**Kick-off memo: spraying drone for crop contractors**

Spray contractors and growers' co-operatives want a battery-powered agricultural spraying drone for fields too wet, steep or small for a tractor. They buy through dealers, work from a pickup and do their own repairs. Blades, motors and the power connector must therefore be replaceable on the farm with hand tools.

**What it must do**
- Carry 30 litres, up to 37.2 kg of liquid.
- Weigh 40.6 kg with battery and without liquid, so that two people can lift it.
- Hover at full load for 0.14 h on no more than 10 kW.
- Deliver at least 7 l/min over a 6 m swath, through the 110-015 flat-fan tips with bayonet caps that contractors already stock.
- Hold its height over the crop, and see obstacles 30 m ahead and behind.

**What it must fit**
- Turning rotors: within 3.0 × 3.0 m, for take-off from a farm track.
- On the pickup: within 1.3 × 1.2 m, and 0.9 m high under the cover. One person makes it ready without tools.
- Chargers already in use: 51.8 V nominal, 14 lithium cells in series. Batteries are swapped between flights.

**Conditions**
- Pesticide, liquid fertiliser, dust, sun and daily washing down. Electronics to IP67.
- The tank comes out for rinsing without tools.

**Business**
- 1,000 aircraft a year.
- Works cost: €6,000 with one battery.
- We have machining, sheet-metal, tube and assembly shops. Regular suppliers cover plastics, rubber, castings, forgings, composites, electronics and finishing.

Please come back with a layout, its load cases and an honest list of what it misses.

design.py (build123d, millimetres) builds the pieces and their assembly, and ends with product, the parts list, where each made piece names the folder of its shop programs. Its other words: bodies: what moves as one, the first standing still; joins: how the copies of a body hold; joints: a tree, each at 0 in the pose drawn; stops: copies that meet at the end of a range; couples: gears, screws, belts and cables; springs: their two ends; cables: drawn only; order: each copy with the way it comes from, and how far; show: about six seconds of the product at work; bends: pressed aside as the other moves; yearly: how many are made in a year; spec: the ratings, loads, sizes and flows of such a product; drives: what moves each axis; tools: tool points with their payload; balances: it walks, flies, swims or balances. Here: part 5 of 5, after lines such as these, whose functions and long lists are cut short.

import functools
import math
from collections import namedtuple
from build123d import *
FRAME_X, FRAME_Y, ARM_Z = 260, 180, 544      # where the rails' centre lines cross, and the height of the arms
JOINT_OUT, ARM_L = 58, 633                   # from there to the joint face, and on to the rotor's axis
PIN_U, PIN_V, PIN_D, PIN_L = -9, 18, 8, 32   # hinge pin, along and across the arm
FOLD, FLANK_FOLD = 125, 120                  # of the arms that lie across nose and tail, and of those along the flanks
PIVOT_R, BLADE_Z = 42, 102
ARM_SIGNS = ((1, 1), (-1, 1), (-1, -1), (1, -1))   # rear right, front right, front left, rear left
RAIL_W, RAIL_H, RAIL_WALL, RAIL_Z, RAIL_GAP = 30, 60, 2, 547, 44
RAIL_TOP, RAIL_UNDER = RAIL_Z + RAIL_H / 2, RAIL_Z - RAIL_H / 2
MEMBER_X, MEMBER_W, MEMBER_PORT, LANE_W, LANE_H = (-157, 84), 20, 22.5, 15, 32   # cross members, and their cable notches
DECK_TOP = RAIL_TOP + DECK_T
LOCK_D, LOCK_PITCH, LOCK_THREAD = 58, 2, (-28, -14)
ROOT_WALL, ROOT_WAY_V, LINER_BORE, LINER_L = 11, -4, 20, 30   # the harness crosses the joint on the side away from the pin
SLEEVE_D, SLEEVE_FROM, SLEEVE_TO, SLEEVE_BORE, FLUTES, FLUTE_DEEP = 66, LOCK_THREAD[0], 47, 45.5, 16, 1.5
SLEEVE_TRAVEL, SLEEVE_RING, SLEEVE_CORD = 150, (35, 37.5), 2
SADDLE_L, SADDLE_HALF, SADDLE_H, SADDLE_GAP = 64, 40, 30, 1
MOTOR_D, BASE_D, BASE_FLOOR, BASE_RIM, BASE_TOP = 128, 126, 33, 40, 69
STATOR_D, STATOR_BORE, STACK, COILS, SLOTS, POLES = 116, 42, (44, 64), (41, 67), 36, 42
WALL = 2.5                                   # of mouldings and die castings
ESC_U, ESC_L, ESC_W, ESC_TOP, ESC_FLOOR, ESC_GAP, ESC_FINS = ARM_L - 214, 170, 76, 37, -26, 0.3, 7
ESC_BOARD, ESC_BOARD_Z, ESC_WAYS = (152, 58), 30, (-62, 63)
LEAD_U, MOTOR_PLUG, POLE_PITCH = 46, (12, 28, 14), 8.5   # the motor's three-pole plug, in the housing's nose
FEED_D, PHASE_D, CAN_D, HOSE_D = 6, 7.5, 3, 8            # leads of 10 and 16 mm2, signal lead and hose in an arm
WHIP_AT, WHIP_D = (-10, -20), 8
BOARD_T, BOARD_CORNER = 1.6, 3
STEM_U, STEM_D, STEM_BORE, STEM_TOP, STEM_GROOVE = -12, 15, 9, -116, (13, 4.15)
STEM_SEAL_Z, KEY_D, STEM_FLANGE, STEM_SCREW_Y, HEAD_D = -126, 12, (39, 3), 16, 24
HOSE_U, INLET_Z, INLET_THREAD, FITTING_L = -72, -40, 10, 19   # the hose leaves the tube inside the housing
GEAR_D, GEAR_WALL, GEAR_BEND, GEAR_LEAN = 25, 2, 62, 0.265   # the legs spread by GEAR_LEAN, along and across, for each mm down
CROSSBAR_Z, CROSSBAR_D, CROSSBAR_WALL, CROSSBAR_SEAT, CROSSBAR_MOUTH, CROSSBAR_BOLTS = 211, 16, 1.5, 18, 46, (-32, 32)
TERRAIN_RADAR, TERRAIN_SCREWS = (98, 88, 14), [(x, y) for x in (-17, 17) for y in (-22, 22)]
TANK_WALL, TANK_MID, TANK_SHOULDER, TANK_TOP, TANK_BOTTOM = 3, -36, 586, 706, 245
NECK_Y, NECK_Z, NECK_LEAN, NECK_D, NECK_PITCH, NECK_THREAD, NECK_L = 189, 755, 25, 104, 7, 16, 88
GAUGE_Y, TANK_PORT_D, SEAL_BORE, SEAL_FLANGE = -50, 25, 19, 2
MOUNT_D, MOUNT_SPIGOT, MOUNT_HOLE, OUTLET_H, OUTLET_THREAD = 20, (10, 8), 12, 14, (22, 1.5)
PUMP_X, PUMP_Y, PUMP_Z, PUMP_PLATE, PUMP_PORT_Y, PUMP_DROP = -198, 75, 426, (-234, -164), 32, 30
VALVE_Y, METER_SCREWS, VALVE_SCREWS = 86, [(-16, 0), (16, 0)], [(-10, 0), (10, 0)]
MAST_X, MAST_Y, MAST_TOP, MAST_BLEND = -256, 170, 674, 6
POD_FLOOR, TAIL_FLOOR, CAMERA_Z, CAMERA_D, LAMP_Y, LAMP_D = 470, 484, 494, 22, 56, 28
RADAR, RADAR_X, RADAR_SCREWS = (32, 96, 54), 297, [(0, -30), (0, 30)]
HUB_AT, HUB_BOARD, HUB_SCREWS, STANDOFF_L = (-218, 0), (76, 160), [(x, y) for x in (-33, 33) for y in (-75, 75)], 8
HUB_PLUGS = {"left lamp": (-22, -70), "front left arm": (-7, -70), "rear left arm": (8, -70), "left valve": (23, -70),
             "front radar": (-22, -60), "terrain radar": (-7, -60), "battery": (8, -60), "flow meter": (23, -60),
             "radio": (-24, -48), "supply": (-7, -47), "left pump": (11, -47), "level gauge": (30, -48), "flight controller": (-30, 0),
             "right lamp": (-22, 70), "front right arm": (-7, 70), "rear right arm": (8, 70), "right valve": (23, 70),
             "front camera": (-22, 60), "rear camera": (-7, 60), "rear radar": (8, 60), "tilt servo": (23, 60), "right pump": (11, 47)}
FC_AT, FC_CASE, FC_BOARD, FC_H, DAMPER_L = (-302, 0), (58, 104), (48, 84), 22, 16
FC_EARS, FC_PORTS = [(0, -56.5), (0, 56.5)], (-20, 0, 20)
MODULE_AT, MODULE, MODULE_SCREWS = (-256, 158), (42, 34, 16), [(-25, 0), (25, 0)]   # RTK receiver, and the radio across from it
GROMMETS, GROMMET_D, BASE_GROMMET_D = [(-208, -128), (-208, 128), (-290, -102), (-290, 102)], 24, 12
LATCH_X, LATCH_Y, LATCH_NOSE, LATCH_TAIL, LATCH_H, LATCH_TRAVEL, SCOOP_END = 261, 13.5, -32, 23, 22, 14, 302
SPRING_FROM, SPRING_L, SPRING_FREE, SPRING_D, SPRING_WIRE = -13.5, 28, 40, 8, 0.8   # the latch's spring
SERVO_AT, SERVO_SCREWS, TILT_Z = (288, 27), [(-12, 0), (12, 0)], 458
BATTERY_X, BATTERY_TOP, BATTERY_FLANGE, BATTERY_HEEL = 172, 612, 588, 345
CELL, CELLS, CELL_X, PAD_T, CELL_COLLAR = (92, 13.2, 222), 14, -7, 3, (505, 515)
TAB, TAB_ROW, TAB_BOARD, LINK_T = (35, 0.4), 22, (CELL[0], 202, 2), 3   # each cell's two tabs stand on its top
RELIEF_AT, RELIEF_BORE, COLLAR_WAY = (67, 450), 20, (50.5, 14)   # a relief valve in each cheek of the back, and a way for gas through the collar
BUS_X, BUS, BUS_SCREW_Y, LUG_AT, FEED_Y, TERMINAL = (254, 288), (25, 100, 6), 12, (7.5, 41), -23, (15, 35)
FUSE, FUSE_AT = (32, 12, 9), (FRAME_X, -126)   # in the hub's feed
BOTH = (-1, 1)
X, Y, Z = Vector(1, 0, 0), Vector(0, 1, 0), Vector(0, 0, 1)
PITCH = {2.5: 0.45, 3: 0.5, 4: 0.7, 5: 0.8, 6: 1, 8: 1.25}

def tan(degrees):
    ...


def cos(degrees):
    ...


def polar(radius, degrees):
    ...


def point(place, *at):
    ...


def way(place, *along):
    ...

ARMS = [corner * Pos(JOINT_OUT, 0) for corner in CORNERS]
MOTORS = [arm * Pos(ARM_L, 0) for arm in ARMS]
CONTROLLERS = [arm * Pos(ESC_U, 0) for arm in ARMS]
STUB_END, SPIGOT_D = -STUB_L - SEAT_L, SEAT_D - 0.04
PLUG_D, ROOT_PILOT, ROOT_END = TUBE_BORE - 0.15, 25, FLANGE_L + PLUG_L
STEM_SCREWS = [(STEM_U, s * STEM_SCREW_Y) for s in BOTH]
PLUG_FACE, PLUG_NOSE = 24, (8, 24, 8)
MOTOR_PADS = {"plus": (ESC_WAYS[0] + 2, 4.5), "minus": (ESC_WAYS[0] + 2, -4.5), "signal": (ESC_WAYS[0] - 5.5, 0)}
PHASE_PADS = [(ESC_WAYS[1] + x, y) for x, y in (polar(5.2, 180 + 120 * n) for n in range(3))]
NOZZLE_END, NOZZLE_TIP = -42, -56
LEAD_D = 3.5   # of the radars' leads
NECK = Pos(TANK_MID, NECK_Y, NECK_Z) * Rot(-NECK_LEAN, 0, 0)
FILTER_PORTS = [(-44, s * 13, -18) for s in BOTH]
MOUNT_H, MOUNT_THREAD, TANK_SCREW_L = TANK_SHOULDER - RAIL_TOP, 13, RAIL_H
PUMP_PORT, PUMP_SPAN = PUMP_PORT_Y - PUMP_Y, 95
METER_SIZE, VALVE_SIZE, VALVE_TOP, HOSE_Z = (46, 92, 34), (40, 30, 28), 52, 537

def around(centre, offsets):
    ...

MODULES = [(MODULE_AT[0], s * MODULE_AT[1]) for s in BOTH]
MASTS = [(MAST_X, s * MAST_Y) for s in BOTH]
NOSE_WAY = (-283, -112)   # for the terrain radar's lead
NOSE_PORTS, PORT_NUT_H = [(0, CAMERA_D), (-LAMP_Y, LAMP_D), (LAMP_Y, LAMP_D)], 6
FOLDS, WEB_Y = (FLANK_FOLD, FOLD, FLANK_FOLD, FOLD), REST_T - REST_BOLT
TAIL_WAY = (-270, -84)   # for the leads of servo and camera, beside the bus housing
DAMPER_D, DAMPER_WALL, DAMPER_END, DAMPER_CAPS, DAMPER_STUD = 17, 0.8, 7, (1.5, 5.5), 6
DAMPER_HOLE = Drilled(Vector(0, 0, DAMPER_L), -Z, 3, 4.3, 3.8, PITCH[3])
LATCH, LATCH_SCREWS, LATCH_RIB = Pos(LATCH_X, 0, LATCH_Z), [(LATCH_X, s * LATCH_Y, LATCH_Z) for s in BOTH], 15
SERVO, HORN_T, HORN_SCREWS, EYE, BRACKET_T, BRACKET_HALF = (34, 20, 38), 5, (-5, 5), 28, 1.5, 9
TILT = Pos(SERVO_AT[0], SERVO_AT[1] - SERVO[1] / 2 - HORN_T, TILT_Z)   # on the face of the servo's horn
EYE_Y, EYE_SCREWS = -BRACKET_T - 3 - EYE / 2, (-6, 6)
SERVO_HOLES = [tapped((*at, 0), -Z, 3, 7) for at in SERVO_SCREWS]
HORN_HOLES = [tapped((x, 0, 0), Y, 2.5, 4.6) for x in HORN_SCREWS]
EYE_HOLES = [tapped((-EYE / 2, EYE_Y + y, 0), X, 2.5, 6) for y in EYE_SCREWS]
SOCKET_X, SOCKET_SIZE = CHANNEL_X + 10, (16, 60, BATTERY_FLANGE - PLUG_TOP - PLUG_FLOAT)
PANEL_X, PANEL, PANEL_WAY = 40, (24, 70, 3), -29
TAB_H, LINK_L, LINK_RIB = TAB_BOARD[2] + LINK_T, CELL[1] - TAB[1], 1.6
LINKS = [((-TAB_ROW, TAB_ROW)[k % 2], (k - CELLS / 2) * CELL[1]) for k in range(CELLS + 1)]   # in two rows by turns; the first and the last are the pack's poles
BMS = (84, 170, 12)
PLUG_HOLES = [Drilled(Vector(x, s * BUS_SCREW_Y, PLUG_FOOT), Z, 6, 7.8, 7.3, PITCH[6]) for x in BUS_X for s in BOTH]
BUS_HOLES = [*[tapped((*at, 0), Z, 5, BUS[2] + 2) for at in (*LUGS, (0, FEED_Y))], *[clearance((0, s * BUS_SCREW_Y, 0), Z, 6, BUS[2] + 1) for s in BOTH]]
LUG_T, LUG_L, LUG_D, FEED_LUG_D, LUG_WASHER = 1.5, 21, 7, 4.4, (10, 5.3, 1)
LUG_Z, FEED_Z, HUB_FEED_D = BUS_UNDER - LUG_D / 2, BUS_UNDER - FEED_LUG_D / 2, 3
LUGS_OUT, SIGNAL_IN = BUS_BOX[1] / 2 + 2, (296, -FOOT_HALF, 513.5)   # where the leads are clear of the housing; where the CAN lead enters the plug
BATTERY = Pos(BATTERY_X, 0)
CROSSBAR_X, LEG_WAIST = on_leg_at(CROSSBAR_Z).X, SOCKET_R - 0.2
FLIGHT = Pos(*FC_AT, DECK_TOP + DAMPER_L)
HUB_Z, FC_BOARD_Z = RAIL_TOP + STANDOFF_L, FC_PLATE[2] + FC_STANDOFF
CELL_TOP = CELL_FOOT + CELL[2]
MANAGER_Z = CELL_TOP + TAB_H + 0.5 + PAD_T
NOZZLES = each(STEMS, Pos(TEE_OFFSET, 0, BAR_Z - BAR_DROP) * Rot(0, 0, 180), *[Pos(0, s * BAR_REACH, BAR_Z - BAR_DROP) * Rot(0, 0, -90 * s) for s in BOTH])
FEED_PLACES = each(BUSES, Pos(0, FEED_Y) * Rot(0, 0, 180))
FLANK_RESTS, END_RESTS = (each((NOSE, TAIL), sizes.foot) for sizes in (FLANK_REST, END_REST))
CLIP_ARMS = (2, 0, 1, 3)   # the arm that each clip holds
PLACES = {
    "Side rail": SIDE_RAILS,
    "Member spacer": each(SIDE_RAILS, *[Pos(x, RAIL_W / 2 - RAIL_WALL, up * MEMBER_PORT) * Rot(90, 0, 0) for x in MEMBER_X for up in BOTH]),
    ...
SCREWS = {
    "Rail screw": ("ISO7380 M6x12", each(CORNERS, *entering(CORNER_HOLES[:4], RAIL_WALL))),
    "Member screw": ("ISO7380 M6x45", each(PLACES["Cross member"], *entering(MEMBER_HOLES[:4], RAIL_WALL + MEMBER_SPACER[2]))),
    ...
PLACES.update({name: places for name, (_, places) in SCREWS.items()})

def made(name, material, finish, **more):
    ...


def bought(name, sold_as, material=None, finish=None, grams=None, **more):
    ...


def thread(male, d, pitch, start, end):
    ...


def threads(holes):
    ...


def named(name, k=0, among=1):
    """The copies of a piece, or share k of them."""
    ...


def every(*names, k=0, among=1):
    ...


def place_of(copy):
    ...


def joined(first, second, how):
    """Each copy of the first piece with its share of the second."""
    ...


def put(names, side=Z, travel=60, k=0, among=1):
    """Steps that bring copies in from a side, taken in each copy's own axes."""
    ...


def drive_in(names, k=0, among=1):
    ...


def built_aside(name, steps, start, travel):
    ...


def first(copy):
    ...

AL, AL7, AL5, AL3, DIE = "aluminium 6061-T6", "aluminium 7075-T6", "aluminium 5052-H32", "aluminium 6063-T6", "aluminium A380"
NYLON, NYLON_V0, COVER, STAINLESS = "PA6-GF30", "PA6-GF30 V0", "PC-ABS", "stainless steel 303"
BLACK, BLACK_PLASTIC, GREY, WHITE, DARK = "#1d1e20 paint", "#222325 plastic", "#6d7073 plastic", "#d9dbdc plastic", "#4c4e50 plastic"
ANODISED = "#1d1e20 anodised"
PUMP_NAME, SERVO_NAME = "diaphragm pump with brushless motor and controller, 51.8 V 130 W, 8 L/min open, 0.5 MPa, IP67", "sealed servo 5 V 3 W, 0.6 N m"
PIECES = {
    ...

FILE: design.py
    **bought("Camera nut", f"panel nut M{CAMERA_D} x 1", "PA6", BLACK_PLASTIC, 1.7, threads=[thread(False, CAMERA_D, 1, (0, 0, 0), (0, 0, PORT_NUT_H))]),
    **bought("Searchlight nut", f"panel nut M{LAMP_D} x 1", "aluminium", "aluminium", 5, threads=[thread(False, LAMP_D, 1, (0, 0, 0), (0, 0, PORT_NUT_H))]),
    **bought("Radio", "2.4 GHz control and video link, 12 V 4 W", "aluminium", BLACK, 40), **bought("RTK receiver", "dual-antenna RTK receiver, 5 V 1 W", "aluminium", BLACK, 35),
    **bought("Hub standoff", f"STANDOFF M3x{STANDOFF_L}"), **bought("Flight standoff", f"STANDOFF M3x{FC_BOARD_Z}"),
    **bought("Damper", "hollow damping ball 17 x 16, 30 Shore A, 0.3 N/mm, M3 male and female", "silicone", "black rubber", 2,
             threads=[*threads([DAMPER_HOLE]), thread(True, 3, PITCH[3], (0, 0, 0), (0, 0, -DAMPER_STUD))]),
    **made("Flight plate", AL5, "aluminium"), **bought("Plate nut", "CLINCH M3"), **made("Flight case", DIE, BLACK),
    **made("Battery guide", NYLON, BLACK_PLASTIC), **made("Battery latch", NYLON, BLACK_PLASTIC),
    **bought("Latch screw", "shoulder screw 5 x 4, M4", "stainless steel", "stainless steel", 3, threads=[thread(True, 4, PITCH[4], (0, 0, 0), (0, 0, -6))]),
    **made("Latch spring", "stainless steel 304", "stainless steel"), **bought("Guide nut", "ISO10511 M4"),
    **bought("Battery plug", "blade power plug 100 V 450 A peak, with signal pins", "PA6-GF30", BLACK_PLASTIC, 210, threads=threads(PLUG_HOLES)),
    **bought("Battery socket", "blade power socket 100 V 450 A peak, with signal pins and contacts that float 1.5 mm", "PA6-GF30", BLACK_PLASTIC, 70),
    **bought("Tilt servo", SERVO_NAME, "PA6", BLACK_PLASTIC, 42, threads=threads(SERVO_HOLES)), **bought("Servo horn", SERVO_NAME, "aluminium", "aluminium", 3, threads=threads(HORN_HOLES)),
    **made("Camera bracket", AL5, ANODISED), **bought("Rear camera", "camera 720p with lamp, 5 V 3 W, IP67", "ABS", BLACK_PLASTIC, 30, threads=threads(EYE_HOLES)),
    **made("Bus bar", "copper", "tin", threads=threads(BUS_HOLES)), **bought("Cable lug", "tube cable lug 10 mm2, M5", "copper", "tin", 4),
    **bought("Feed lug", "ring terminal 1.5 mm2, M5", "copper", "tin", 2), **bought("Lug washer", "ISO7089 M5"),
    **bought("Fuse holder", "sealed in-line holder with blade fuse 80 V 15 A, adhesive foot", "PA6", BLACK_PLASTIC, 9),
    **made("Bus housing", NYLON_V0, BLACK_PLASTIC), **made("Bus cover", NYLON_V0, BLACK_PLASTIC), **made("Plug gasket", "foam", "#222325 foam"), **made("Bus gasket", "foam", "#222325 foam"),
    **made("Left lead seal", "rubber EPDM", "black rubber"), **made("Right lead seal", "rubber EPDM", "black rubber"), **bought("Plug nut", "CLINCH M5"),
    **made("Battery case", "PC V0", DARK), **made("Battery lid", "PC V0", DARK), **made("Battery handle", NYLON, BLACK_PLASTIC), **made("Battery bumper", "rubber EPDM", "black rubber"),
    **bought("Cell", "lithium polymer pouch cell 3.7 V 30 Ah 15C", "aluminium", "aluminium", 660), **made("Cell pad", "foam", "#222325 foam"), **made("Cell collar", "foam", "#222325 foam"),
    **made("Tab board", NYLON_V0, BLACK_PLASTIC), **made("Cell link", AL3, "aluminium"),
    **bought("Relief valve", f"battery relief valve {RELIEF_BORE} mm with breathing membrane, opens at 0.1 bar, IP67", "PC", BLACK_PLASTIC, 3),
    **made("Cell cushion", "foam", "#222325 foam"), **made("Side pad", "foam", "#222325 foam"), **made("Handle grip", "rubber EPDM", "black rubber"),
    **bought("Battery manager", "14S battery protection module 51.8 V, 250 A and 450 A peak, with switch, precharge, fuse, balancer, thermistors and CAN", "aluminium", "aluminium", 320),
    **bought("Battery panel", "power button with four charge lamps, IP67", "PC", BLACK_PLASTIC, 8),
    **{name: {"bought": f"{size} A2"} for name, (size, _) in SCREWS.items()},   # those that go into metal carry a thread-locking patch
}

QUARTERS = ("rear right", "front right", "front left", "rear left")
ARM_PIECES = ("Arm root", "Arm tube", "Tube grommet", "Hinge bush", "Root pin", "Motor saddle", "Motor base", "Stator", "Bearing outer ring", "Outer spacer", "Circlip", "Motor screw",
              "Housing hull", "Housing lid", "Lid insert", "Hull screw", "Housing lid screw", "Controller case", "Controller clamp", "Controller screw", "Thermal pad", "Motor board", "Motor board screw",
              "Controller lid", "Controller lid screw", "Controller seal", "Backing pad", "Feed bush", "Phase bush", "Breather",
              "Motor socket", "Motor plug", "Stem socket", "Stem socket screw", "Hose fitting", "Stem seal", "Stem", "Collar screw", "Spray tee", "Tee screw", "Spray bar", "Nozzle body", "Nozzle cap", "Nozzle tip")
ROTOR_PIECES = ("Magnet ring", "Motor bell", "Motor shaft", "Bearing inner ring", "Inner spacer", "Retaining washer", "Retaining screw", "Lower clamp", "Upper clamp",
                "Hub screw", "Pivot sleeve", "Pivot screw", "Blade spring", "Lower blade washer", "Upper blade washer")
WHIPS = ([], ["Whip antenna-1"], ["Whip antenna-2"], [])
BLADE_COPIES = [named(("Clockwise blade", "Anticlockwise blade")[k % 2], k // 2, 2) for k in range(4)]
CORE_COPIES = [named(("Clockwise core", "Anticlockwise core")[k % 2], k // 2, 2) for k in range(4)]
BLADE_SWING = 133.5   # until the shank meets a hub screw's head
PARKED = 12           # the rotor's angle at which its folded blades clear the tank
SLEEVE_RUN = ESC_U - ESC_L / 2 - SLEEVE_TO   # as far as the controller's case
UNLOCKED, RUN_OUT = (360 * travel / LOCK_PITCH for travel in (SLEEVE_TRAVEL, SLEEVE_RUN))

BODIES = {"frame": named("Side rail")}
JOINTS, STOPS, COUPLES, DRIVES, BENDS = [], [], [], [], []

for k, arm in enumerate(QUARTERS):
    ahead = QUARTERS[(k + 1) % 4]
    BODIES |= {f"{arm} arm": [*every(*ARM_PIECES, k=k, among=4), *WHIPS[k], named("Harness sleeve", k, 4)[1]],
               f"{arm} sleeve": every("Lock sleeve", "Sleeve ring", k=k, among=4), f"{arm} rotor": every(*ROTOR_PIECES, k=k, among=4)}
    stub, root, tube, sleeve, drag, case = every("Hinge stub", "Arm root", "Arm tube", "Lock sleeve", "Sleeve ring", "Controller case", k=k, among=4)
    clip = named("Arm clip")[CLIP_ARMS.index(k)]
    JOINTS += [{"name": f"{arm} fold", "type": "hinge", "on": "frame", "moves": f"{arm} arm", "at": point(ARMS[k], PIN_U, PIN_V, 0), "axis": Z, "range": [0, FOLDS[k]], "holds_by": [sleeve, stub],
                "after": {f"{arm} lock.turn": UNLOCKED, f"{ahead} lock.turn": UNLOCKED, f"{ahead} fold": 60, f"{arm} rotor": PARKED, f"{arm} blade 1": 90, f"{arm} blade 2": -90}},
               {"name": f"{arm} lock", "type": "turn-slide", "on": f"{arm} arm", "moves": f"{arm} sleeve", "at": ARMS[k].position, "axis": way(ARMS[k], *X),
                "range": {"slide": [0, SLEEVE_RUN], "turn": [0, RUN_OUT]}, "holds_by": [drag, tube]},
               {"name": f"{arm} rotor", "type": "hinge", "on": f"{arm} arm", "moves": f"{arm} rotor", "at": point(MOTORS[k], 0, 0, BLADE_Z), "axis": Z}]
    STOPS += [{"joint": f"{arm} fold", "at": 0, "between": [root, stub]}, {"joint": f"{arm} fold", "at": FOLDS[k], "between": [root, stub] if FOLDS[k] == FOLD else [tube, clip]}]
    STOPS += [{"joint": f"{arm} lock.slide", "at": end, "between": [sleeve, stop]} for end, stop in ((0, root), (SLEEVE_RUN, case))]
    # The sleeve leaves the stub's thread after 7 turns, and is pushed the rest of its way
    COUPLES += [{"follows": f"{arm} lock.slide", "drive": f"{arm} lock.turn", "ratio": LOCK_PITCH / 360, "between": [sleeve, stub]}]
    BENDS += [[clip, tube]]
    DRIVES += [{"joint": f"{arm} rotor", "by": every("Stator", "Magnet ring", k=k, among=4), "rated": 10, "peak": 16, "speed": 18000}]
    for n, blade_copy in enumerate(BLADE_COPIES[k]):
        name = f"{arm} blade {n + 1}"
        BODIES[name] = [blade_copy, CORE_COPIES[k][n]]
        JOINTS += [{"name": name, "type": "hinge", "on": f"{arm} rotor", "moves": name, "at": place_of(blade_copy).position, "axis": Z, "range": [-BLADE_SWING, BLADE_SWING],
                    "holds_by": [named("Lower blade washer", k, 4)[n], blade_copy]}]
        STOPS += [{"joint": name, "at": s * BLADE_SWING, "between": [blade_copy, named("Hub screw", k, 4)[2 * n]]} for s in BOTH]
for k, side in enumerate(("left", "right")):
    BODIES[f"{side} pump rotor"] = named("Pump rotor", k, 2)
    JOINTS += [{"name": f"{side} pump", "type": "hinge", "on": "frame", "moves": f"{side} pump rotor", "at": PLACES["Pump rotor"][k].position, "axis": Y}]
    DRIVES += [{"joint": f"{side} pump", "by": every("Pump", "Pump rotor", k=k, among=2), "rated": 0.3, "peak": 0.5, "speed": 18000}]
BODIES |= {"camera": every("Servo horn", "Camera bracket", "Rear camera", "Horn screw", "Camera screw"), "latch": named("Battery latch"), "cap": ["Tank cap-1", "Cap gasket-1", "Cap vent-1"],
           "battery": every("Battery case", "Battery lid", "Battery handle", "Battery bumper", "Cell", "Cell pad", "Cell collar", "Battery manager", "Battery panel", "Battery socket",
                            "Handle grip", "Cell cushion", "Side pad", "Tab board", "Cell link", "Relief valve", "Battery lid screw", "Handle screw")}
JOINTS += [{"name": "camera tilt", "type": "hinge", "on": "frame", "moves": "camera", "at": TILT.position, "axis": Y, "range": [0, 90]},
           {"name": "latch", "type": "slide", "on": "frame", "moves": "latch", "at": LATCH.position, "axis": X, "range": [0, LATCH_TRAVEL]},
           {"name": "battery", "type": "slide", "on": "frame", "moves": "battery", "at": [BATTERY_X, 0, BATTERY_FLANGE], "axis": Z, "range": [0, 320], "comes_out": True, "holds_by": "hand",
            "after": {"latch": LATCH_TRAVEL}},
           {"name": "cap", "type": "screw", "on": "frame", "moves": "cap", "at": NECK.position, "axis": way(NECK, *Z), "pitch": NECK_PITCH, "range": [0, 1800], "comes_out": True}]
STOPS += [{"joint": "battery", "at": 0, "between": ["Battery case-1", "Battery guide-1"]},
          *[{"joint": "latch", "at": end, "between": ["Battery latch-1", "Latch screw-1"]} for end in (0, LATCH_TRAVEL)]]
SPRINGS = [{"copy": "Latch spring-1", "from": ["latch", PLACES["Latch spring"][0].position], "to": ["frame", point(PLACES["Latch spring"][0], 0, 0, SPRING_L)]}]
DRIVES += [{"joint": "camera tilt", "by": ["Tilt servo-1", "Servo horn-1"], "rated": 0.3, "peak": 0.6, "speed": 300}]

JOINS = [*joined("Side rail", "Tank pad", "glue"), ["End rail-2", "Fuse holder-1", "glue"],
         *joined("Arm tube", "Tube grommet", "snap"), *joined("Housing lid", "Lid insert", "press"),
         *[[host, liner, "press"] for k in range(4) for host, liner in zip(every("Hinge stub", "Arm root", k=k, among=4), named("Harness sleeve", k, 4))],
         *joined("Hinge stub", "Stub dowel", "press"), *joined("Hinge stub", "Hinge pin", "press"), *joined("Arm root", "Hinge bush", "press"), *joined("Arm root", "Root pin", "press"), *joined("Arm root", "Arm tube", "glue"),
         *joined("Arm tube", "Motor saddle", "clamp"), *joined("Arm tube", "Controller case", "clamp"), *joined("Arm tube", "Controller clamp", "clamp"),
         *joined("Controller lid", "Backing pad", "glue"), *joined("Controller lid", "Feed bush", "press"), *joined("Controller lid", "Phase bush", "press"),
         *joined("Motor base", "Motor socket", "glue"), *joined("Motor socket", "Motor plug", "press"),
         *joined("Controller case", "Thermal pad", "glue"), *joined("Motor base", "Stator", "glue"), *joined("Motor bell", "Magnet ring", "glue"), *joined("Motor bell", "Motor shaft", "press"),
         *[[f"Controller clamp-{k + 1}", whip, "snap"] for k in range(4) for whip in WHIPS[k]],
         *joined("Clockwise blade", "Clockwise core", "overmould"), *joined("Anticlockwise blade", "Anticlockwise core", "overmould"),
         *joined("Spray tee", "Stem", "glue"), *joined("Spray tee", "Spray bar", "glue"),
         # Nozzles, meter and valves have push-in ports: a toothed collet holds the tube, and an O-ring seals it
         *joined("Flow meter", "Valve nipple", "press"), *joined("Spray valve", "Valve nipple", "press"),
         *[[host, nozzle, "press"] for k in range(4) for host, nozzle in zip(every("Spray tee", "Spray bar", k=k, among=4), named("Nozzle body", k, 4))],
         *[[f"Landing loop-{1 + (sy > 0)}", f"Foot-{k + 1}", "press"] for k, (_, sy) in enumerate(ARM_SIGNS)],
         *[[f"Crossbar-{1 + (sx > 0)}", f"Crossbar end-{k + 1}", "glue"] for k, (sx, _) in enumerate(ARM_SIGNS)],
         ["Crossbar-1", "Radar strap-1", "clamp"], ["Crossbar-1", "Crossbar tie-1", "tie"], *[["Landing loop-1", tie, "tie"] for tie in named("Leg tie")],
         *joined("Tank", "Tank boss", "weld"), *joined("Tank", "Tank outlet", "weld"), *joined("Tank", "Tank seal", "snap"),
         ["Tank seal-1", "Level gauge-1", "press"], ["Bus housing-1", "Plug gasket-1", "glue"], ["Bus cover-1", "Bus gasket-1", "glue"],
         *[["End rail-2", nut, "press"] for nut in named("Plug nut")],
         ["Tank-1", "Filler strainer-1", "rests"], ["Tank cap-1", "Cap gasket-1", "press"], *joined("Tank cap", "Cap vent", "snap"),
         *joined("Front deck", "Pod gasket", "glue"), *joined("Front deck", "Hub standoff", "press"), *joined("Flight plate", "Flight standoff", "press"),
         *joined("Front deck", "Deck nut", "press"), *joined("Flight plate", "Plate nut", "press"),
         *joined("Pod cover", "Pod insert", "press"), *joined("Rear cover", "Rear insert", "press"),   # the inserts are knurled, and melted in
         ["Battery case-1", "Cell cushion-1", "glue"], *joined("Cell cushion", "Cell", "glue"), ["Tab board-1", "Cell pad-1", "glue"], ["Cell pad-1", "Battery manager-1", "glue"],
         *[[one, other, "glue"] for one, other in zip(named("Cell"), named("Cell")[1:])], ["Cell-1", "Tab board-1", "glue"], *joined("Battery case", "Relief valve", "glue"),
         *[[cell, link, "weld"] for k, cell in enumerate(named("Cell")) for link in named("Cell link")[k:k + 2]],
         ["Cell-1", "Side pad-1", "glue"], [f"Cell-{CELLS}", "Side pad-2", "glue"], *joined("Battery handle", "Handle grip", "glue"),
         *joined("Battery case", "Cell collar", "glue"), *joined("Battery case", "Battery lid", "glue"),   # a bead of silicone seals the lid
         *joined("Battery case", "Battery socket", "glue"), *joined("Battery lid", "Battery panel", "glue"), *joined("Battery lid", "Battery bumper", "glue")]


def rest_steps(name, k, clip):
    """A bracket with its clip."""
    return [first(named(name)[k]), *put("Arm clip", X, 20, clip, 4), *drive_in("Clip screw", clip, 4), *put("Clip nut", Z, 10, clip, 4)]


def frame_steps():
    right = [first("Side rail-2"), {"put": ["Corner-1"], "from": X, "travel": 70}, {"put": ["Corner-2"], "from": -X, "travel": 70}]
    stubs = [[first(f"Hinge stub-{k + 1}"), *put("Stub dowel", -Z, 50, k, 4), *put("Harness sleeve", -Z, 35, 2 * k, 8)] for k in range(4)]
    return [first("Side rail-1"), {"put": ["Corner-3"], "from": -X, "travel": 70}, {"put": ["Corner-4"], "from": X, "travel": 70},
            *put("End rail", X, 70), *put("Cross member", Z, 70), *built_aside("right side", right, Y, 70), *put("Member spacer", Z, 35), *drive_in("Rail screw, Member screw, Corner screw"),
            *[step for k in range(4) for step in built_aside(f"{QUARTERS[k]} stub", stubs[k], way(ARMS[k], *X), 60)], *drive_in("Stub screw"), *put("Flank rest screw", Z, RAIL_W + 15),
            *[step for k, side in enumerate(("left", "right")) for step in built_aside(f"{side} rest", rest_steps("Flank rest", k, k), way(FLANK_RESTS[k], *X), 20)], *put("Flank rest nut", Z, 12)]


def end_rest_steps(k):
    return [*built_aside(("nose", "tail")[k] + " rest", rest_steps("End rest", k, 2 + k), way(END_RESTS[k], *X), 20), *drive_in("End rest screw", k, 2), *put("End rest nut", Z, 10, k, 2)]


def gear_steps():
    steps = []
    for n, legs in enumerate(((2, 3), (0, 1))):
        loop = f"Landing loop-{n + 1}"
        sockets = [step for k in legs for step in (*put("Leg socket", Z, 50, k, 4), *drive_in("Leg bolt", k, 4), *put("Leg nut", Z, 12, k, 4))]
        steps += built_aside(("left", "right")[n] + " legs", [first(loop), *[{"put": [f"Foot-{k + 1}"], "along": loop} for k in legs], *sockets], -Z, 60)
    steps += drive_in("Socket screw")
    for n, ends in enumerate(((1, 2), (0, 3))):
        name = ("front", "rear")[n] + " crossbar"
        steps += [{"group": name, "steps": [first(f"Crossbar-{n + 1}"), *[step for k in ends for step in put("Crossbar end", -Z, 40, k, 4)]]},
                  {"put": [f"@{name}"], "path": [[BOTH[n] * GEAR_LEAN * 70, 0, -70], [BOTH[n] * 120, 0, 0]]}]
    return [*steps, *drive_in("Crossbar screw"), *put("Crossbar nut", Z, 12), *put("Terrain radar", -Z), *put("Radar strap", Z, 30), *drive_in("Strap screw"),
            {"put": every("Leg tie", "Crossbar tie"), "in_place": "tied"}]


def pod_steps():
    deck = [first("Front deck-1"), *put("Hub standoff", -Z, 12), *put("Deck nut", Z, 5), *put("Deck grommet", Z, 10), *put("Pod gasket", Z, 10), *put("Obstacle radar", -Z, 20, 0, 2), *drive_in("Radar screw", 0, 2)]
    flight = [first("Flight plate-1"), *put("Flight standoff", -Z, 10), *put("Plate nut", Z, 5), *put("Flight board", Z, 10), *drive_in("Flight board screw"), *put("Flight case", Z, 30), *drive_in("Flight case screw")]
    cover = [first("Pod cover-1"), *put("Pod insert", Z, 100), *put("Cover post", -Z, 80), *put("RTK antenna", Z, 20), *put("Antenna nut", Z, 100)]
    base = [first("Pod base-1"), *put("Base grommet", Z, 10, 0, 2), *put("Front camera, Searchlight", Z, 35), *put("Camera nut, Searchlight nut", Z, 26), *end_rest_steps(0)]
    pumps = [[{"put": every("Pump", "Pump rotor", k=k, among=2)}, *put("Pump post", -Z, 10, k, 2)] for k in range(2)]
    shelf = [first("Pump shelf-1"), *put("Flow meter", Z, 20), *put("Valve nipple", Z, 20), *put("Spray valve", Y, 20), *drive_in("Valve screw"),
             *[step for side, steps in zip(("left", "right"), pumps) for step in built_aside(f"{side} pump", steps, -Z, 30)], *drive_in("Pump screw")]
    return [*built_aside("front deck", deck, Z, 100), *drive_in("Deck screw", 0, 2), *put("Radio, RTK receiver", Z, 30), *drive_in("Module screw"), *put("Hub board", Z, 30),
            *drive_in("Hub board screw"), *put("Damper", Z, 20), *built_aside("flight controller", flight, Z, 30), *drive_in("Damper screw"),
            *built_aside("pod cover", cover, Z, 60), *drive_in("Pod screw"), *built_aside("pumps", shelf, -Z, 140), *drive_in("Shelf screw"),
            *built_aside("pod base", base, -Z, 120), *drive_in("Base screw", 0, 2)]


def tail_steps():
    deck = [first("Rear deck-1"), *put("Obstacle radar", -Z, 20, 1, 2), *drive_in("Radar screw", 1, 2)]
    housing, closure = [first("Bus housing-1"), *put("Plug gasket", Z, 5)], [first("Bus cover-1"), *put("Bus gasket", Z, 5)]
    plug = [first("Battery plug-1"), *built_aside("bus housing", housing, -Z, 10), *put("Bus bar", -Z, 20), *drive_in("Bus screw"), *put("Cable lug, Feed lug", -Z, 20), *put("Lug washer", Z, 15),
            *drive_in("Lug screw"), *put("Left lead seal, Right lead seal", -Y, 20), *built_aside("bus cover", closure, -Z, 10), *drive_in("Bus cover screw")]
    cover = [first("Rear cover-1"), *put("Rear insert", Z, 20)]
    camera = [first("Tilt servo-1"), *put("Camera bracket", -Y, 20), *drive_in("Horn screw"), *put("Rear camera", -Y, 30), *drive_in("Camera screw")]
    camera[0]["put"].append("Servo horn-1")
    base = [first("Tail base-1"), *put("Base grommet", Z, 10, 1, 2), *built_aside("rear camera", camera, -Z, 20), *drive_in("Servo screw"), *end_rest_steps(1)]
    return [*put("Plug nut", Z, RAIL_W + 2), *built_aside("battery plug", plug, -Z, 90), {"put": named("Plug screw"), "path": [[-35, 0, 0], [0, 0, 60]]}, *put("Fuse holder", -Z, 20),
            *built_aside("rear deck", deck, Z, 70), *drive_in("Deck screw", 1, 2),
            *put("Battery guide", Z, 70), *drive_in("Guide screw"), *put("Guide nut", Z, 12), *built_aside("rear cover", cover, Z, 60), *drive_in("Rear cover screw"),
            *built_aside("tail base", base, -Z, 110), *drive_in("Base screw", 1, 2)]


def arm_steps(k):
    arm = QUARTERS[k]

    def fit(names, side=Z, travel=60):
        return put(names, side, travel, k, 4)

    def screw(names):
        return drive_in(names, k, 4)

    def start(name):
        return first(named(name, k, 4)[0])

    lower, upper = ([named("Bearing inner ring", k, 4)[n], named("Bearing outer ring", k, 4)[n]] for n in range(2))
    bell = [start("Motor bell"), *fit("Motor shaft", Z, 60), *fit("Magnet ring", -Z, 20)]
    motor = [start("Motor base"), *put(upper, -Z, 50), *fit("Outer spacer, Inner spacer", -Z, 40), *put(lower, -Z, 30), *fit("Circlip", -Z, 20), *fit("Motor socket", Z, 20), *fit("Stator", Z, 40),
             *built_aside(f"{arm} bell", bell, Z, 50), *fit("Retaining washer", -Z, 20), *screw("Retaining screw")]
    closure = [start("Controller lid"), *fit("Controller seal, Backing pad, Feed bush, Phase bush", Z, 10), *fit("Breather", -Z, 10)]
    controller = [start("Controller case"), *fit("Thermal pad", -Z, 40), *fit("Motor board", -Z, 40), *screw("Motor board screw"),
                  *built_aside(f"{arm} controller lid", closure, -Z, 40), *screw("Controller lid screw")]
    branch = [start("Spray tee"), *screw("Tee screw"), *fit("Stem", Z, 35), *fit("Spray bar", Y, 30), *fit("Nozzle body, Nozzle cap, Nozzle tip", -Z, 20)]
    socket = [start("Stem socket"), *fit("Stem seal", -Z, 35), *fit("Hose fitting", Z, 10)]
    flange_screws = [{"put": [copy], "path": [[0, 0, -14], list(way(MOTORS[k], 0, 3 * y, 0))]} for copy, (_, y) in zip(named("Stem socket screw", k, 4), STEM_SCREWS)]
    lid = [start("Housing lid"), *fit("Lid insert", -Z, 8)]
    sleeve = [start("Lock sleeve"), *fit("Sleeve ring", Z, 15)]
    tube = [start("Arm root"), *fit("Hinge bush", Z, 40), *put("Harness sleeve", -Z, 35, 2 * k + 1, 8), *fit("Arm tube", X, 80), *fit("Root pin", Z, 12)]
    return [*built_aside(f"{arm} tube", tube, way(ARMS[k], *X), 40), *fit("Hinge pin", Z, 45), *built_aside(f"{arm} sleeve", sleeve, way(ARMS[k], *X), ARM_L + SADDLE_L), *fit("Tube grommet", Z, 12),
            *built_aside(f"{arm} controller", controller, Z, 40), *fit("Controller clamp", -Z, 40), *screw("Controller screw"), *put(WHIPS[k], -Z, 12),
            *fit("Motor saddle", Z, 40), *built_aside(f"{arm} lid", lid, Z, 50), *built_aside(f"{arm} motor", motor, Z, 30), *screw("Motor screw"),
            *fit("Motor plug", -Z, 15), *built_aside(f"{arm} socket", socket, -Z, 40), *flange_screws, *fit("Housing hull", -Z, 190), *screw("Hull screw, Housing lid screw"),
            *built_aside(f"{arm} branch", branch, -Z, 40), *screw("Collar screw")]


def propeller_steps():
    blades = [step for k, arm in enumerate(QUARTERS) for n in range(2)
              for step in built_aside(f"{arm} blade {n + 1}", [first(CORE_COPIES[k][n]), {"put": [BLADE_COPIES[k][n]], "from": Z, "travel": 40}], Z, 40)]
    return [*put("Lower clamp", Z, 20), *drive_in("Hub screw"), *put("Pivot sleeve", Z, 20), *put("Blade spring", Z, 25), *put("Lower blade washer", Z, 25), *blades,
            *put("Upper blade washer", Z, 20), *put("Upper clamp", Z, 20), *drive_in("Pivot screw")]


def tank_steps():
    tank = [first("Tank-1"), *put("Tank boss, Tank outlet", -Z, 15), *put("Tank seal", Z, 15), *put("Outlet seal", -Z, 10), *put("Outlet filter", -Z, 20), *put("Level gauge", Z, 460)]
    cap = [first("Tank cap-1"), *put(["Cap gasket-1"], -Z, 30), *put("Cap vent", Z, 15)]
    return [*put("Tank pad", Z, 20), *built_aside("tank", tank, Z, 520), *put("Tank spacer", -Z, TANK_SCREW_L), *put("Tank screw", Z, TANK_SCREW_L + 2),
            *put("Filler strainer", Z, 100), {"group": "cap", "steps": cap},
            {"put": ["@cap"], "from": way(NECK, *Z), "travel": 35, "lead": NECK_PITCH, "at": NECK.position}]


def battery_steps():
    handle = [first("Battery handle-1"), *put("Handle grip", -Z, 30)]
    lid = [first("Battery lid-1"), *built_aside("handle", handle, Z, 20), *put("Battery panel", Z, 20), *drive_in("Handle screw"), *put("Battery bumper", Z, 30)]
    stack = [first("Cell-1"), *[step for cell in named("Cell")[1:] for step in put([cell], Y, 20)], *put("Cell collar", -Z, 180), *put("Side pad", Z, 20),
             *put("Tab board", Z, 10), *put("Cell link", Z, 10), *put("Cell pad", Z, 10), *put("Battery manager", Z, 10)]
    pack = [first("Battery case-1"), *put("Battery socket", -Z, 30), *put("Relief valve", -Z, 10), *put("Cell cushion", Z, 260), *built_aside("cell stack", stack, Z, 260),
            *built_aside("battery lid", lid, Z, 30), *drive_in("Battery lid screw")]
    return [*built_aside("battery", pack, Z, 330), {"put": ["Latch spring-1"], "from": Z, "travel": 30}, *put("Battery latch", Z, 30), *put("Latch screw", Z, 30)]


ORDER = [*frame_steps(), *gear_steps(), *pod_steps(), *tail_steps(), *[step for k in range(4) for step in arm_steps(k)], *tank_steps(), *propeller_steps(), *battery_steps()]


# ======== Harness and hoses
def lead(d, finish, *runs, bend=3.4):
    """A cable along runs (body, corner, corner, ...), its corners rounded to so many diameters."""
    corners = [(body, Vector(at)) for body, *points in runs for at in points]
    heads = [(b - a).normalized() for (_, a), (_, b) in zip(corners, corners[1:])]
    through = [[*corners[0], heads[0]]]
    for (body, at), before, after in zip(corners[1:], heads, heads[1:]):
        half, radius = before.get_angle(after) / 2, bend * d
        if half > 1:
            through += [[body, at - before * radius * tan(half), before]]
        if half > 25:
            through += [[body, at + (after - before).normalized() * radius * (1 / cos(half) - 1), (before + after).normalized()]]
        through += [[body, at + after * radius * tan(half), after]]
    return {"d": d, "finish": finish, "through": [*through, [*corners[-1], heads[-1]]]}


def along(place, *points):
    return [point(place, *at) for at in points]


def from_hub(plug, grommet, dx, dy, height, pin=0):
    """From a plug of the hub board over to a grommet; returns the corners so far, and the place in the grommet."""
    (x, y), through = around(HUB_AT, [HUB_PLUGS[plug]])[0], (GROMMETS[grommet][0] + dx, GROMMETS[grommet][1] + dy)
    return [(x + pin, y, HUB_Z + BOARD_T + 5), (x + pin, y, height), (*through, height)], through


RED, JACKET, HOSE = "red rubber", "black rubber", "#2a2c2e plastic"
LANE_Y, LANE = FRAME_Y - RAIL_W / 2 - LANE_W / 2, (MEMBER_X[0] - 22, MEMBER_X[1] + 26)   # between the tank and a side rail
TRAY_Z, LUG_END = 495.5, LUG_AT[1] + LUG_L


TWIST_STEPS, TWIST_PITCH, TWIST = 16, 14.5, -990
HOSE_LOW, PHASE_LOW = -15, -13.5   # in the tube: the hose lies on its bottom, and the phase leads dip to bend up into the plug


def through_hinge(k, v, z):
    """The end of a run in the frame, and the start of one in the arm. The bundle turns a quarter in the stub, which lays the hose on the outside of the fold,
    where it bends to a radius of 27 and the power leads to 20; loose turns in the tube give the 60 mm that the fold draws out."""
    across = (z + ROOT_WAY_V, -v)
    turns = [(ROOT_END + 8 + TWIST_PITCH * n, *polar(min(16, math.hypot(v, z) + 3.5 * min(n, TWIST_STEPS - n, 2)), math.degrees(math.atan2(-v, z)) + TWIST * n / TWIST_STEPS))
             for n in range(TWIST_STEPS + 1)]
    return (along(ARMS[k], (STUB_END - 20, v, z), (STUB_END + LINER_L, v, z), (PIN_U - 3, *across)),
            [f"{QUARTERS[k]} arm", *along(ARMS[k], (2, *across), (LINER_L + 6, *across), *turns)])


def arm_cables(k):
    (sx, s), arm, cables = ARM_SIGNS[k], f"{QUARTERS[k]} arm", []
    near = int(s > 0)
    for bus, (pole, colour) in enumerate((("minus", JACKET), ("plus", RED))):
        x, z, y = BUS_X[bus] + sx * LUG_AT[0], TRAY_Z + 4.5 * sx, (121, 130)[bus]
        u, v = MOTOR_PADS[pole]
        stub, root = through_hinge(k, math.copysign(5.6, v), 2.2)
        tray = [(x, s * LUG_END, LUG_Z), (x, s * (LUGS_OUT + 4), LUG_Z), ((243, 281)[bus], s * (LUGS_OUT + 25), z), ((243, 281)[bus], s * y, z)]
        high = ARM_Z + 2 + (0.5, 7)[bus]
        frame = ([(176 - 6 * bus, s * y, z), (176 - 6 * bus, s * y, ARM_Z + 2.2 + 12 * bus * (s < 0))] if sx > 0 else
                 [(185, s * y, z), (LANE[1] + 8, s * LANE_Y, high), (LANE[0], s * LANE_Y, high)])
        inner = point(ARMS[k], STUB_END - 52, math.copysign(5.6, v), 2.2)
        cables.append(lead(FEED_D, colour, ["frame", *tray, *frame, inner, *stub[1:]], [*root, *along(CONTROLLERS[k], (u, v, 2.2), (u, v, ESC_BOARD_Z))], bend=3.1))
    start, hole = from_hub(f"{QUARTERS[k]} arm", near, 3 * sx, 3 * s, 610)
    stub, root = through_hinge(k, 0, 7.5)
    frame = [(*hole, ARM_Z + 7.5)] if sx < 0 else [(*hole, 559), (LANE[0], s * (LANE_Y + 2), 559), (LANE[1] + 20, s * (LANE_Y + 2), 559), point(ARMS[k], STUB_END - 40, 0, 7.5)]
    u, v = MOTOR_PADS["signal"]
    cables.append(lead(CAN_D, JACKET, ["frame", *start, *frame, *stub[1:]], [*root, *along(CONTROLLERS[k], (u, v, 7.5), (u, v, ESC_BOARD_Z))]))
    stub, root = through_hinge(k, 0, -5.5)
    x = PUMP_X + (6 if sx > 0 else -10)
    frame = [(x, s * (FRAME_Y - FRAME_X - x), ARM_Z - 5.5)] if sx < 0 else [(x, s * LANE_Y, HOSE_Z), (LANE[1] + 20, s * LANE_Y, HOSE_Z), point(ARMS[k], STUB_END - 56, 0, -5.5)]
    cables.append(lead(HOSE_D, HOSE, ["frame", (x, s * (VALVE_Y + VALVE_SIZE[1] / 2), HOSE_Z), *frame, *stub[1:]],
                       [*root, *along(CONTROLLERS[k], (-55, 0, -5.5), (0, 0, HOSE_LOW)), *along(MOTORS[k], (HOSE_U - 3, 0, HOSE_LOW), (HOSE_U + 17, 0, INLET_Z), (STEM_U - HEAD_D / 2 - FITTING_L, 0, INLET_Z))], bend=3.1))
    for (u, v), pole, z in zip(PHASE_PADS, (0, -POLE_PITCH, POLE_PITCH), (-6.5, 1.5, 1.5)):
        cables.append(lead(PHASE_D, JACKET, [arm, *along(CONTROLLERS[k], (u, v, ESC_BOARD_Z), (u, v, z), (u + 35, v, z), (u + 65, pole, 1.5)),
                                             *along(MOTORS[k], (HOSE_U + 15, pole, 1.5), (-5, pole, PHASE_LOW), (LEAD_U, pole, PHASE_LOW), (LEAD_U, pole, PLUG_FACE - MOTOR_PLUG[2]))], bend=3.1))
        cables.append(lead(PHASE_D, JACKET, [arm, *along(MOTORS[k], (LEAD_U, pole, BASE_FLOOR + 2), (LEAD_U, pole, COILS[0]))]))
    if sx < 0:
        stub, root = through_hinge(k, 0.6, 0.8)
        hole = (GROMMETS[near][0] - 6, GROMMETS[near][1] - s)
        start = [(MODULES[0][0] + 12, MODULES[0][1] + 4 * s, DECK_TOP + MODULE[2]), (MODULES[0][0] + 12, MODULES[0][1] + 4 * s, 636), (*hole, 636), (*hole, ARM_Z + 1)]
        x, y = WHIP_AT
        cables.append(lead(1.8, JACKET, ["frame", *start, *stub],
                           [*root, *along(CONTROLLERS[k], (x - 24, 0, 0), (x - 24, -27.5, 0), (x - 8, -27, -6), (x, y, ESC_FLOOR + WALL + 4))]))
    return cables


LINK_TOP, MANAGER_END, MANAGER_TOP, STRAP_D, STRAP_Y = CELL_TOP + TAB_H, CELL_X + BMS[0] / 2, MANAGER_Z + BMS[2], 2.5, 13


def to_socket(y):
    return along(BATTERY, (MANAGER_END - 3, y, MANAGER_TOP), (MANAGER_END - 3, y, 603), (SOCKET_X, y, 603), (SOCKET_X, y, BATTERY_FLANGE + 5))


def cell_cables():
    """A sense wire from the outer end of each link to the manager."""
    return [lead(1.2, JACKET, ["battery", *along(BATTERY, *[(CELL_X + math.copysign(out, x), y, z) for out, z in (
        (TAB_ROW + TAB[0] / 2, LINK_TOP - 1), (CELL[0] / 2 + 1.5, LINK_TOP - 1), (CELL[0] / 2 + 1.5, MANAGER_TOP - 4), (BMS[0] / 2, MANAGER_TOP - 4))])]) for x, y in LINKS[1:-1]]


def side_cables(s):
    side, near = ("left", "right")[s > 0], int(s > 0)
    pump, at = from_hub(f"{side} pump", near, -3, -5 * s, 626)
    valve, over = from_hub(f"{side} valve", near, 5, -4 * s, 606)
    lamp, down = from_hub(f"{side} lamp", 2 + near, 4, -4 * s, 612)
    port = (PUMP_X, s * PUMP_PORT_Y)
    x, y, z = point(PLACES["Outlet filter"][0], *FILTER_PORTS[near])
    return [lead(4.5, JACKET, ["frame", *pump, (*at, 562), (-222, s * 146, 524), (-222, s * 168, PUMP_Z + 12), (-216, s * (PUMP_Y + 70), PUMP_Z + 12)]),
            lead(3, JACKET, ["frame", *valve, (*over, 560), (PUMP_X, s * (VALVE_Y + 12), 560)]),
            lead(3, JACKET, ["frame", *lamp, (*down, 530), (-290, s * 86, 510), (-268, s * 80, CAMERA_Z + 4), (-268, s * LAMP_Y, CAMERA_Z), (-286, s * LAMP_Y, CAMERA_Z)]),
            lead(12, HOSE, ["frame", (x, y, z), (x - 20, y, z), (*port, z), (*port, PUMP_Z - PUMP_SPAN / 2)]),
            lead(HOSE_D, HOSE, ["frame", (*port, PUMP_Z + PUMP_SPAN / 2), (*port, RAIL_UNDER)]),
            lead(1.8, JACKET, ["frame", (*MASTS[near], MAST_TOP - 10), (*MASTS[near], 640), *([(MAST_X - 8, MODULES[1][1], 640)] if s < 0 else [(MAST_X + 8, MODULES[1][1], 620)]),
                               (MAST_X + 8 * s, MODULES[1][1], DECK_TOP + MODULE[2])]),
            lead(STRAP_D, (JACKET, RED)[near], ["battery", *along(BATTERY, *[(CELL_X - TAB_ROW, s * y, z) for y, z in (
                (LINKS[-1][1] + 3, LINK_TOP), (LINKS[-1][1] + 3, MANAGER_TOP - 4), (BMS[1] / 2, MANAGER_TOP - 4))])]),
            lead(STRAP_D, (JACKET, RED)[near], ["battery", *to_socket(s * STRAP_Y)])]


def to_tail(plug, s, dx, dy, height, y, z, pin=0):
    """From the hub along one side of the tank, and under the rear rail into the tail base."""
    start, hole = from_hub(plug, int(s > 0), dx, dy, height, pin)
    return [*start, (*hole, z), (LANE[0], s * y, z), (LANE[1] + 4, s * y, z), (200, s * (y - 28), 510), (272, s * (y - 28), 510)]

def body_cables():
    radar, at = from_hub("front radar", 2, -2, 4, 620)
    terrain, by = from_hub("terrain radar", 2, -3, -4, 626)
    camera, on = from_hub("front camera", 3, -3, -3, 620)
    meter, over = from_hub("flow meter", 0, 5, 1, 616)
    gauge, up = from_hub("level gauge", 0, -6.5, -4, 608)
    leg = [point(tie, (GEAR_D + LEAD_D) / 2, 0, s * 32) for tie, s in zip(PLACES["Leg tie"], (1, -1))]
    feeds = [point(place, 0, LUG_L, -FEED_LUG_D / 2) for place in FEED_PLACES]
    fuse = [Vector(FUSE_AT[0] + s * FUSE[0] / 2, FUSE_AT[1], RAIL_UNDER - FUSE[2] / 2) for s in BOTH]
    bar = CROSSBAR_Z + (CROSSBAR_D + LEAD_D) / 2
    x, y = -TAIL_WAY[0], -TAIL_WAY[1]
    hub = {name: Vector(*around(HUB_AT, [place])[0], HUB_Z + BOARD_T + 5) for name, place in HUB_PLUGS.items()}
    window = FLIGHT.position + (FC_BOARD[0] / 2, 0, FC_BOARD_Z + BOARD_T + 2.5)
    minus = [(236, -104, 505), (BUS_X[0] - 3, -86, 505), (BUS_X[0], -LUGS_OUT - 2, FEED_Z), feeds[0]]
    return [*[lead(HUB_FEED_D, colour, ["frame", *to_tail("supply", -1, 5 - 3.5 * n, -6.5, 630, LANE_Y - 4, 559 - 3.5 * n, 2.5 - 5 * n)[:-2], (200, 32 - LANE_Y, 514 - 4 * n), *end])
              for n, (colour, end) in enumerate(((RED, [fuse[0] - X * 12, fuse[0]]), (JACKET, minus)))],
            lead(HUB_FEED_D, RED, ["frame", fuse[1], (BUS_X[1], FUSE_AT[1], fuse[1].Z), (BUS_X[1], -100, fuse[1].Z), (BUS_X[1], -LUGS_OUT - 2, FEED_Z), feeds[1]]),
            lead(2.5, JACKET, ["frame", *to_tail("battery", -1, -1, -7, 620, LANE_Y + 5, 555.5), (284, -131, 520), (SIGNAL_IN[0], -100, 520), (SIGNAL_IN[0], -50, SIGNAL_IN[2]), SIGNAL_IN]),
            lead(LEAD_D, JACKET, ["frame", *to_tail("rear radar", 1, 5, 6, 620, LANE_Y - 3, 559)[:-1], (288, 126, 510), (292, 90, 548), (292, RADAR[1] / 2, 548)]),
            lead(2.5, JACKET, ["frame", *to_tail("tilt servo", 1, 7, 1, 616, LANE_Y + 5, 555.5), (272, 103, 503), (x + 2, y + 1, 499), (x + 2, y + 1, 468), (260, SERVO_AT[1], 468),
                               (SERVO_AT[0] - SERVO[0] / 2, SERVO_AT[1], 468)]),
            lead(2.5, JACKET, ["frame", *to_tail("rear camera", 1, -1, 7, 620, LANE_Y - 4.5, 555), (274, 103, 507), (x - 2, y - 1, 502), (x - 2, y - 1, 473), (256, SERVO_AT[1], 473), (256, -40, TILT_Z),
                               (SERVO_AT[0], -40, TILT_Z)], ["camera", point(TILT, 0, EYE_Y - EYE / 2, 0)]),
            lead(LEAD_D, JACKET, ["frame", *radar, (*at, 548), (at[0], -RADAR[1] / 2, 548)]),
            lead(LEAD_D, JACKET, ["frame", *terrain, (*by, 520), (*NOSE_WAY, 495), (*NOSE_WAY, 455), *leg, (-CROSSBAR_X, leg[1].Y + 22, bar), (-CROSSBAR_X, -130, bar), (-CROSSBAR_X + 16, -100, CROSSBAR_Z + 6),
                               (-CROSSBAR_X + 18, -75, CROSSBAR_Z - 15), (-CROSSBAR_X + 18, -TERRAIN_RADAR[1] / 2, CROSSBAR_Z - 15)]),
            lead(3, JACKET, ["frame", *camera, (*on, 530), (-288, 80, 513), (-266, 60, 512), (-266, 0, CAMERA_Z), (-286, 0, CAMERA_Z)]),
            lead(3, JACKET, ["frame", *meter, (*over, 564), (-182, -105, 562), (-182, -36, 566), (-182, -36, RAIL_UNDER + METER_SIZE[2])]),
            lead(3, JACKET, ["frame", (TANK_MID - 30, GAUGE_Y, TANK_TOP + 6), (-116, GAUGE_Y, TANK_TOP + 4), (-168.5, GAUGE_Y, 673), (-168.5, GAUGE_Y, 640), (-165.5, GAUGE_Y, 622), (-168.5, GAUGE_Y, 606),
                             (-168, GAUGE_Y - 6, 582), (-160, -112, 580), (-141, -147, 580), (-141, -147, 543), (-158, -153, 543), (LANE[0], -153, 543), (*up, 543), *gauge[::-1]]),
            lead(3, JACKET, ["frame", window, (*tuple(hub["flight controller"])[:2], window.Z), hub["flight controller"]]),
            lead(3, JACKET, ["frame", hub["radio"], hub["radio"] + Z * 42, (*MODULES[0], hub["radio"].Z + 42), (*MODULES[0], DECK_TOP + MODULE[2])]),
            *[lead(2.5, JACKET, ["frame", window + Y * FC_PORTS[s + 1], window + (18, FC_PORTS[s + 1], 0), window + (18, s * 60, -2), (MODULE_AT[0] - 4, s * 110, window.Z - 2),
                                 (MODULE_AT[0] - 4, s * 125, DECK_TOP + 9), (MODULE_AT[0] - 4, s * (MODULE_AT[1] - MODULE[1] / 2), DECK_TOP + 9)]) for s in BOTH],
            lead(2, JACKET, ["battery", *along(BATTERY, *[(x, PANEL_WAY, z) for x, z in ((MANAGER_END - 3, MANAGER_TOP), (MANAGER_END - 3, 595), (PANEL_X, 605), (PANEL_X, BATTERY_TOP))])]),
            lead(2, JACKET, ["battery", *to_socket(0)])]


# Rails. 51.8 V, 58.8 when charged, 450 A peak: cells (15C), battery manager (switch, precharge, fuse), socket, plug, bus bars in their housing. The manager reads every cell by a sense wire.
#   From the bars a pair of 10 mm2 to each motor board (45 A in hover, 105 A peak; three phase leads of 16 mm2 through a plug to its stator, 84 and 140 A),
#   and through a 15 A fuse a pair of 1.5 mm2 to the hub board, which has a fuse of its own for each pump (2.5 A), for the payload's rails and for the flight rails.
#   Inside the battery, welded links join the cells; the straps from its poles to the manager, and on to the socket, are flat copper of 20 x 2.5, given by their thickness
# Flight rails, behind a diode and a hold-up capacitor: 5 V, 1 A for flight board, RTK receiver and the hub's controller, backed up from the servo's 5 V; 12 V, 1 A for the radio.
# Payload rails, 1 A each: 12 V for the radars, for the searchlights, and for valves and flow meter; 5 V for cameras and level gauge, and for the servo. The hub switches lights and valves.
# The four motor boards have a CAN bus of their own from the flight board, and each a pulse line that it follows when that bus falls silent; the hub only passes these on.
# A second CAN bus joins flight board, hub, radars and battery manager. Pumps and servo take pulses from the hub.
# In-line plugs behind each corner, at the gauge and in the battery plug's signal lead let these come off; the leads are drawn straight through
# There is no stop button: the remote disarms the motors, and the battery's button cuts every rail.
CABLES = [*[cable for k in range(4) for cable in arm_cables(k)], *side_cables(-1), *side_cables(1), *body_cables(), *cell_cables()]

SPIN = {f"{arm} rotor": (-1, 1)[k % 2] * 1440 + PARKED for k, arm in enumerate(QUARTERS)}
product = {
    "name": "Four-rotor crop sprayer, 30 litres",
    "yearly": 1000,
    "pieces": PIECES, "bodies": BODIES, "joins": JOINS, "joints": JOINTS, "stops": STOPS, "couples": COUPLES, "springs": SPRINGS, "bends": BENDS, "drives": DRIVES, "cables": CABLES, "order": ORDER,
    "tools": [{"on": "Tank-1", "at": [TANK_MID, 0, 500], "payload_kg": 37.2}],
    "balances": True,
    "show": [{"move": {**SPIN, "left pump": 1440, "right pump": 1440, "camera tilt": 60}, "seconds": 3, "steady": True},
             {"move": {**{f"{arm} lock.turn": UNLOCKED for arm in QUARTERS}, **{f"{arm} blade {n + 1}": -s * 90 for arm in QUARTERS for n, s in enumerate(BOTH)}}, "seconds": 1.2},
             {"move": {f"{arm} fold": end for arm, end in zip(QUARTERS, FOLDS)}, "seconds": 1.8}],
    "spec": {"grams": 40600, "volts": 51.8, "watts": 10000, "run_hours": 0.14,
             "ip": 67,
             "loads": [{"on": "Motor bell-1", "newtons": 320, "way": Z}, {"in": "Tank cap-1", "bar": 0.05},   # the tank is vented
                       {"in": "Front deck-1", "bar": 0.1}],   # a metre of water on the pod
             "flows": [{"of": "water", "bar": 0.05, "in": point(NECK, 0, 0, -10), "out": [TANK_MID, 0, TANK_BOTTOM - OUTLET_H - 20], "bore": 10},
                       *[{"of": "water", "bar": 3.8, "in": point(PLACES["Hose fitting"][0], 0, 0, FITTING_L - 2), "out": point(nozzle, 0, 0, NOZZLE_END), "bore": 3} for nozzle in NOZZLES[:3]]]},
}
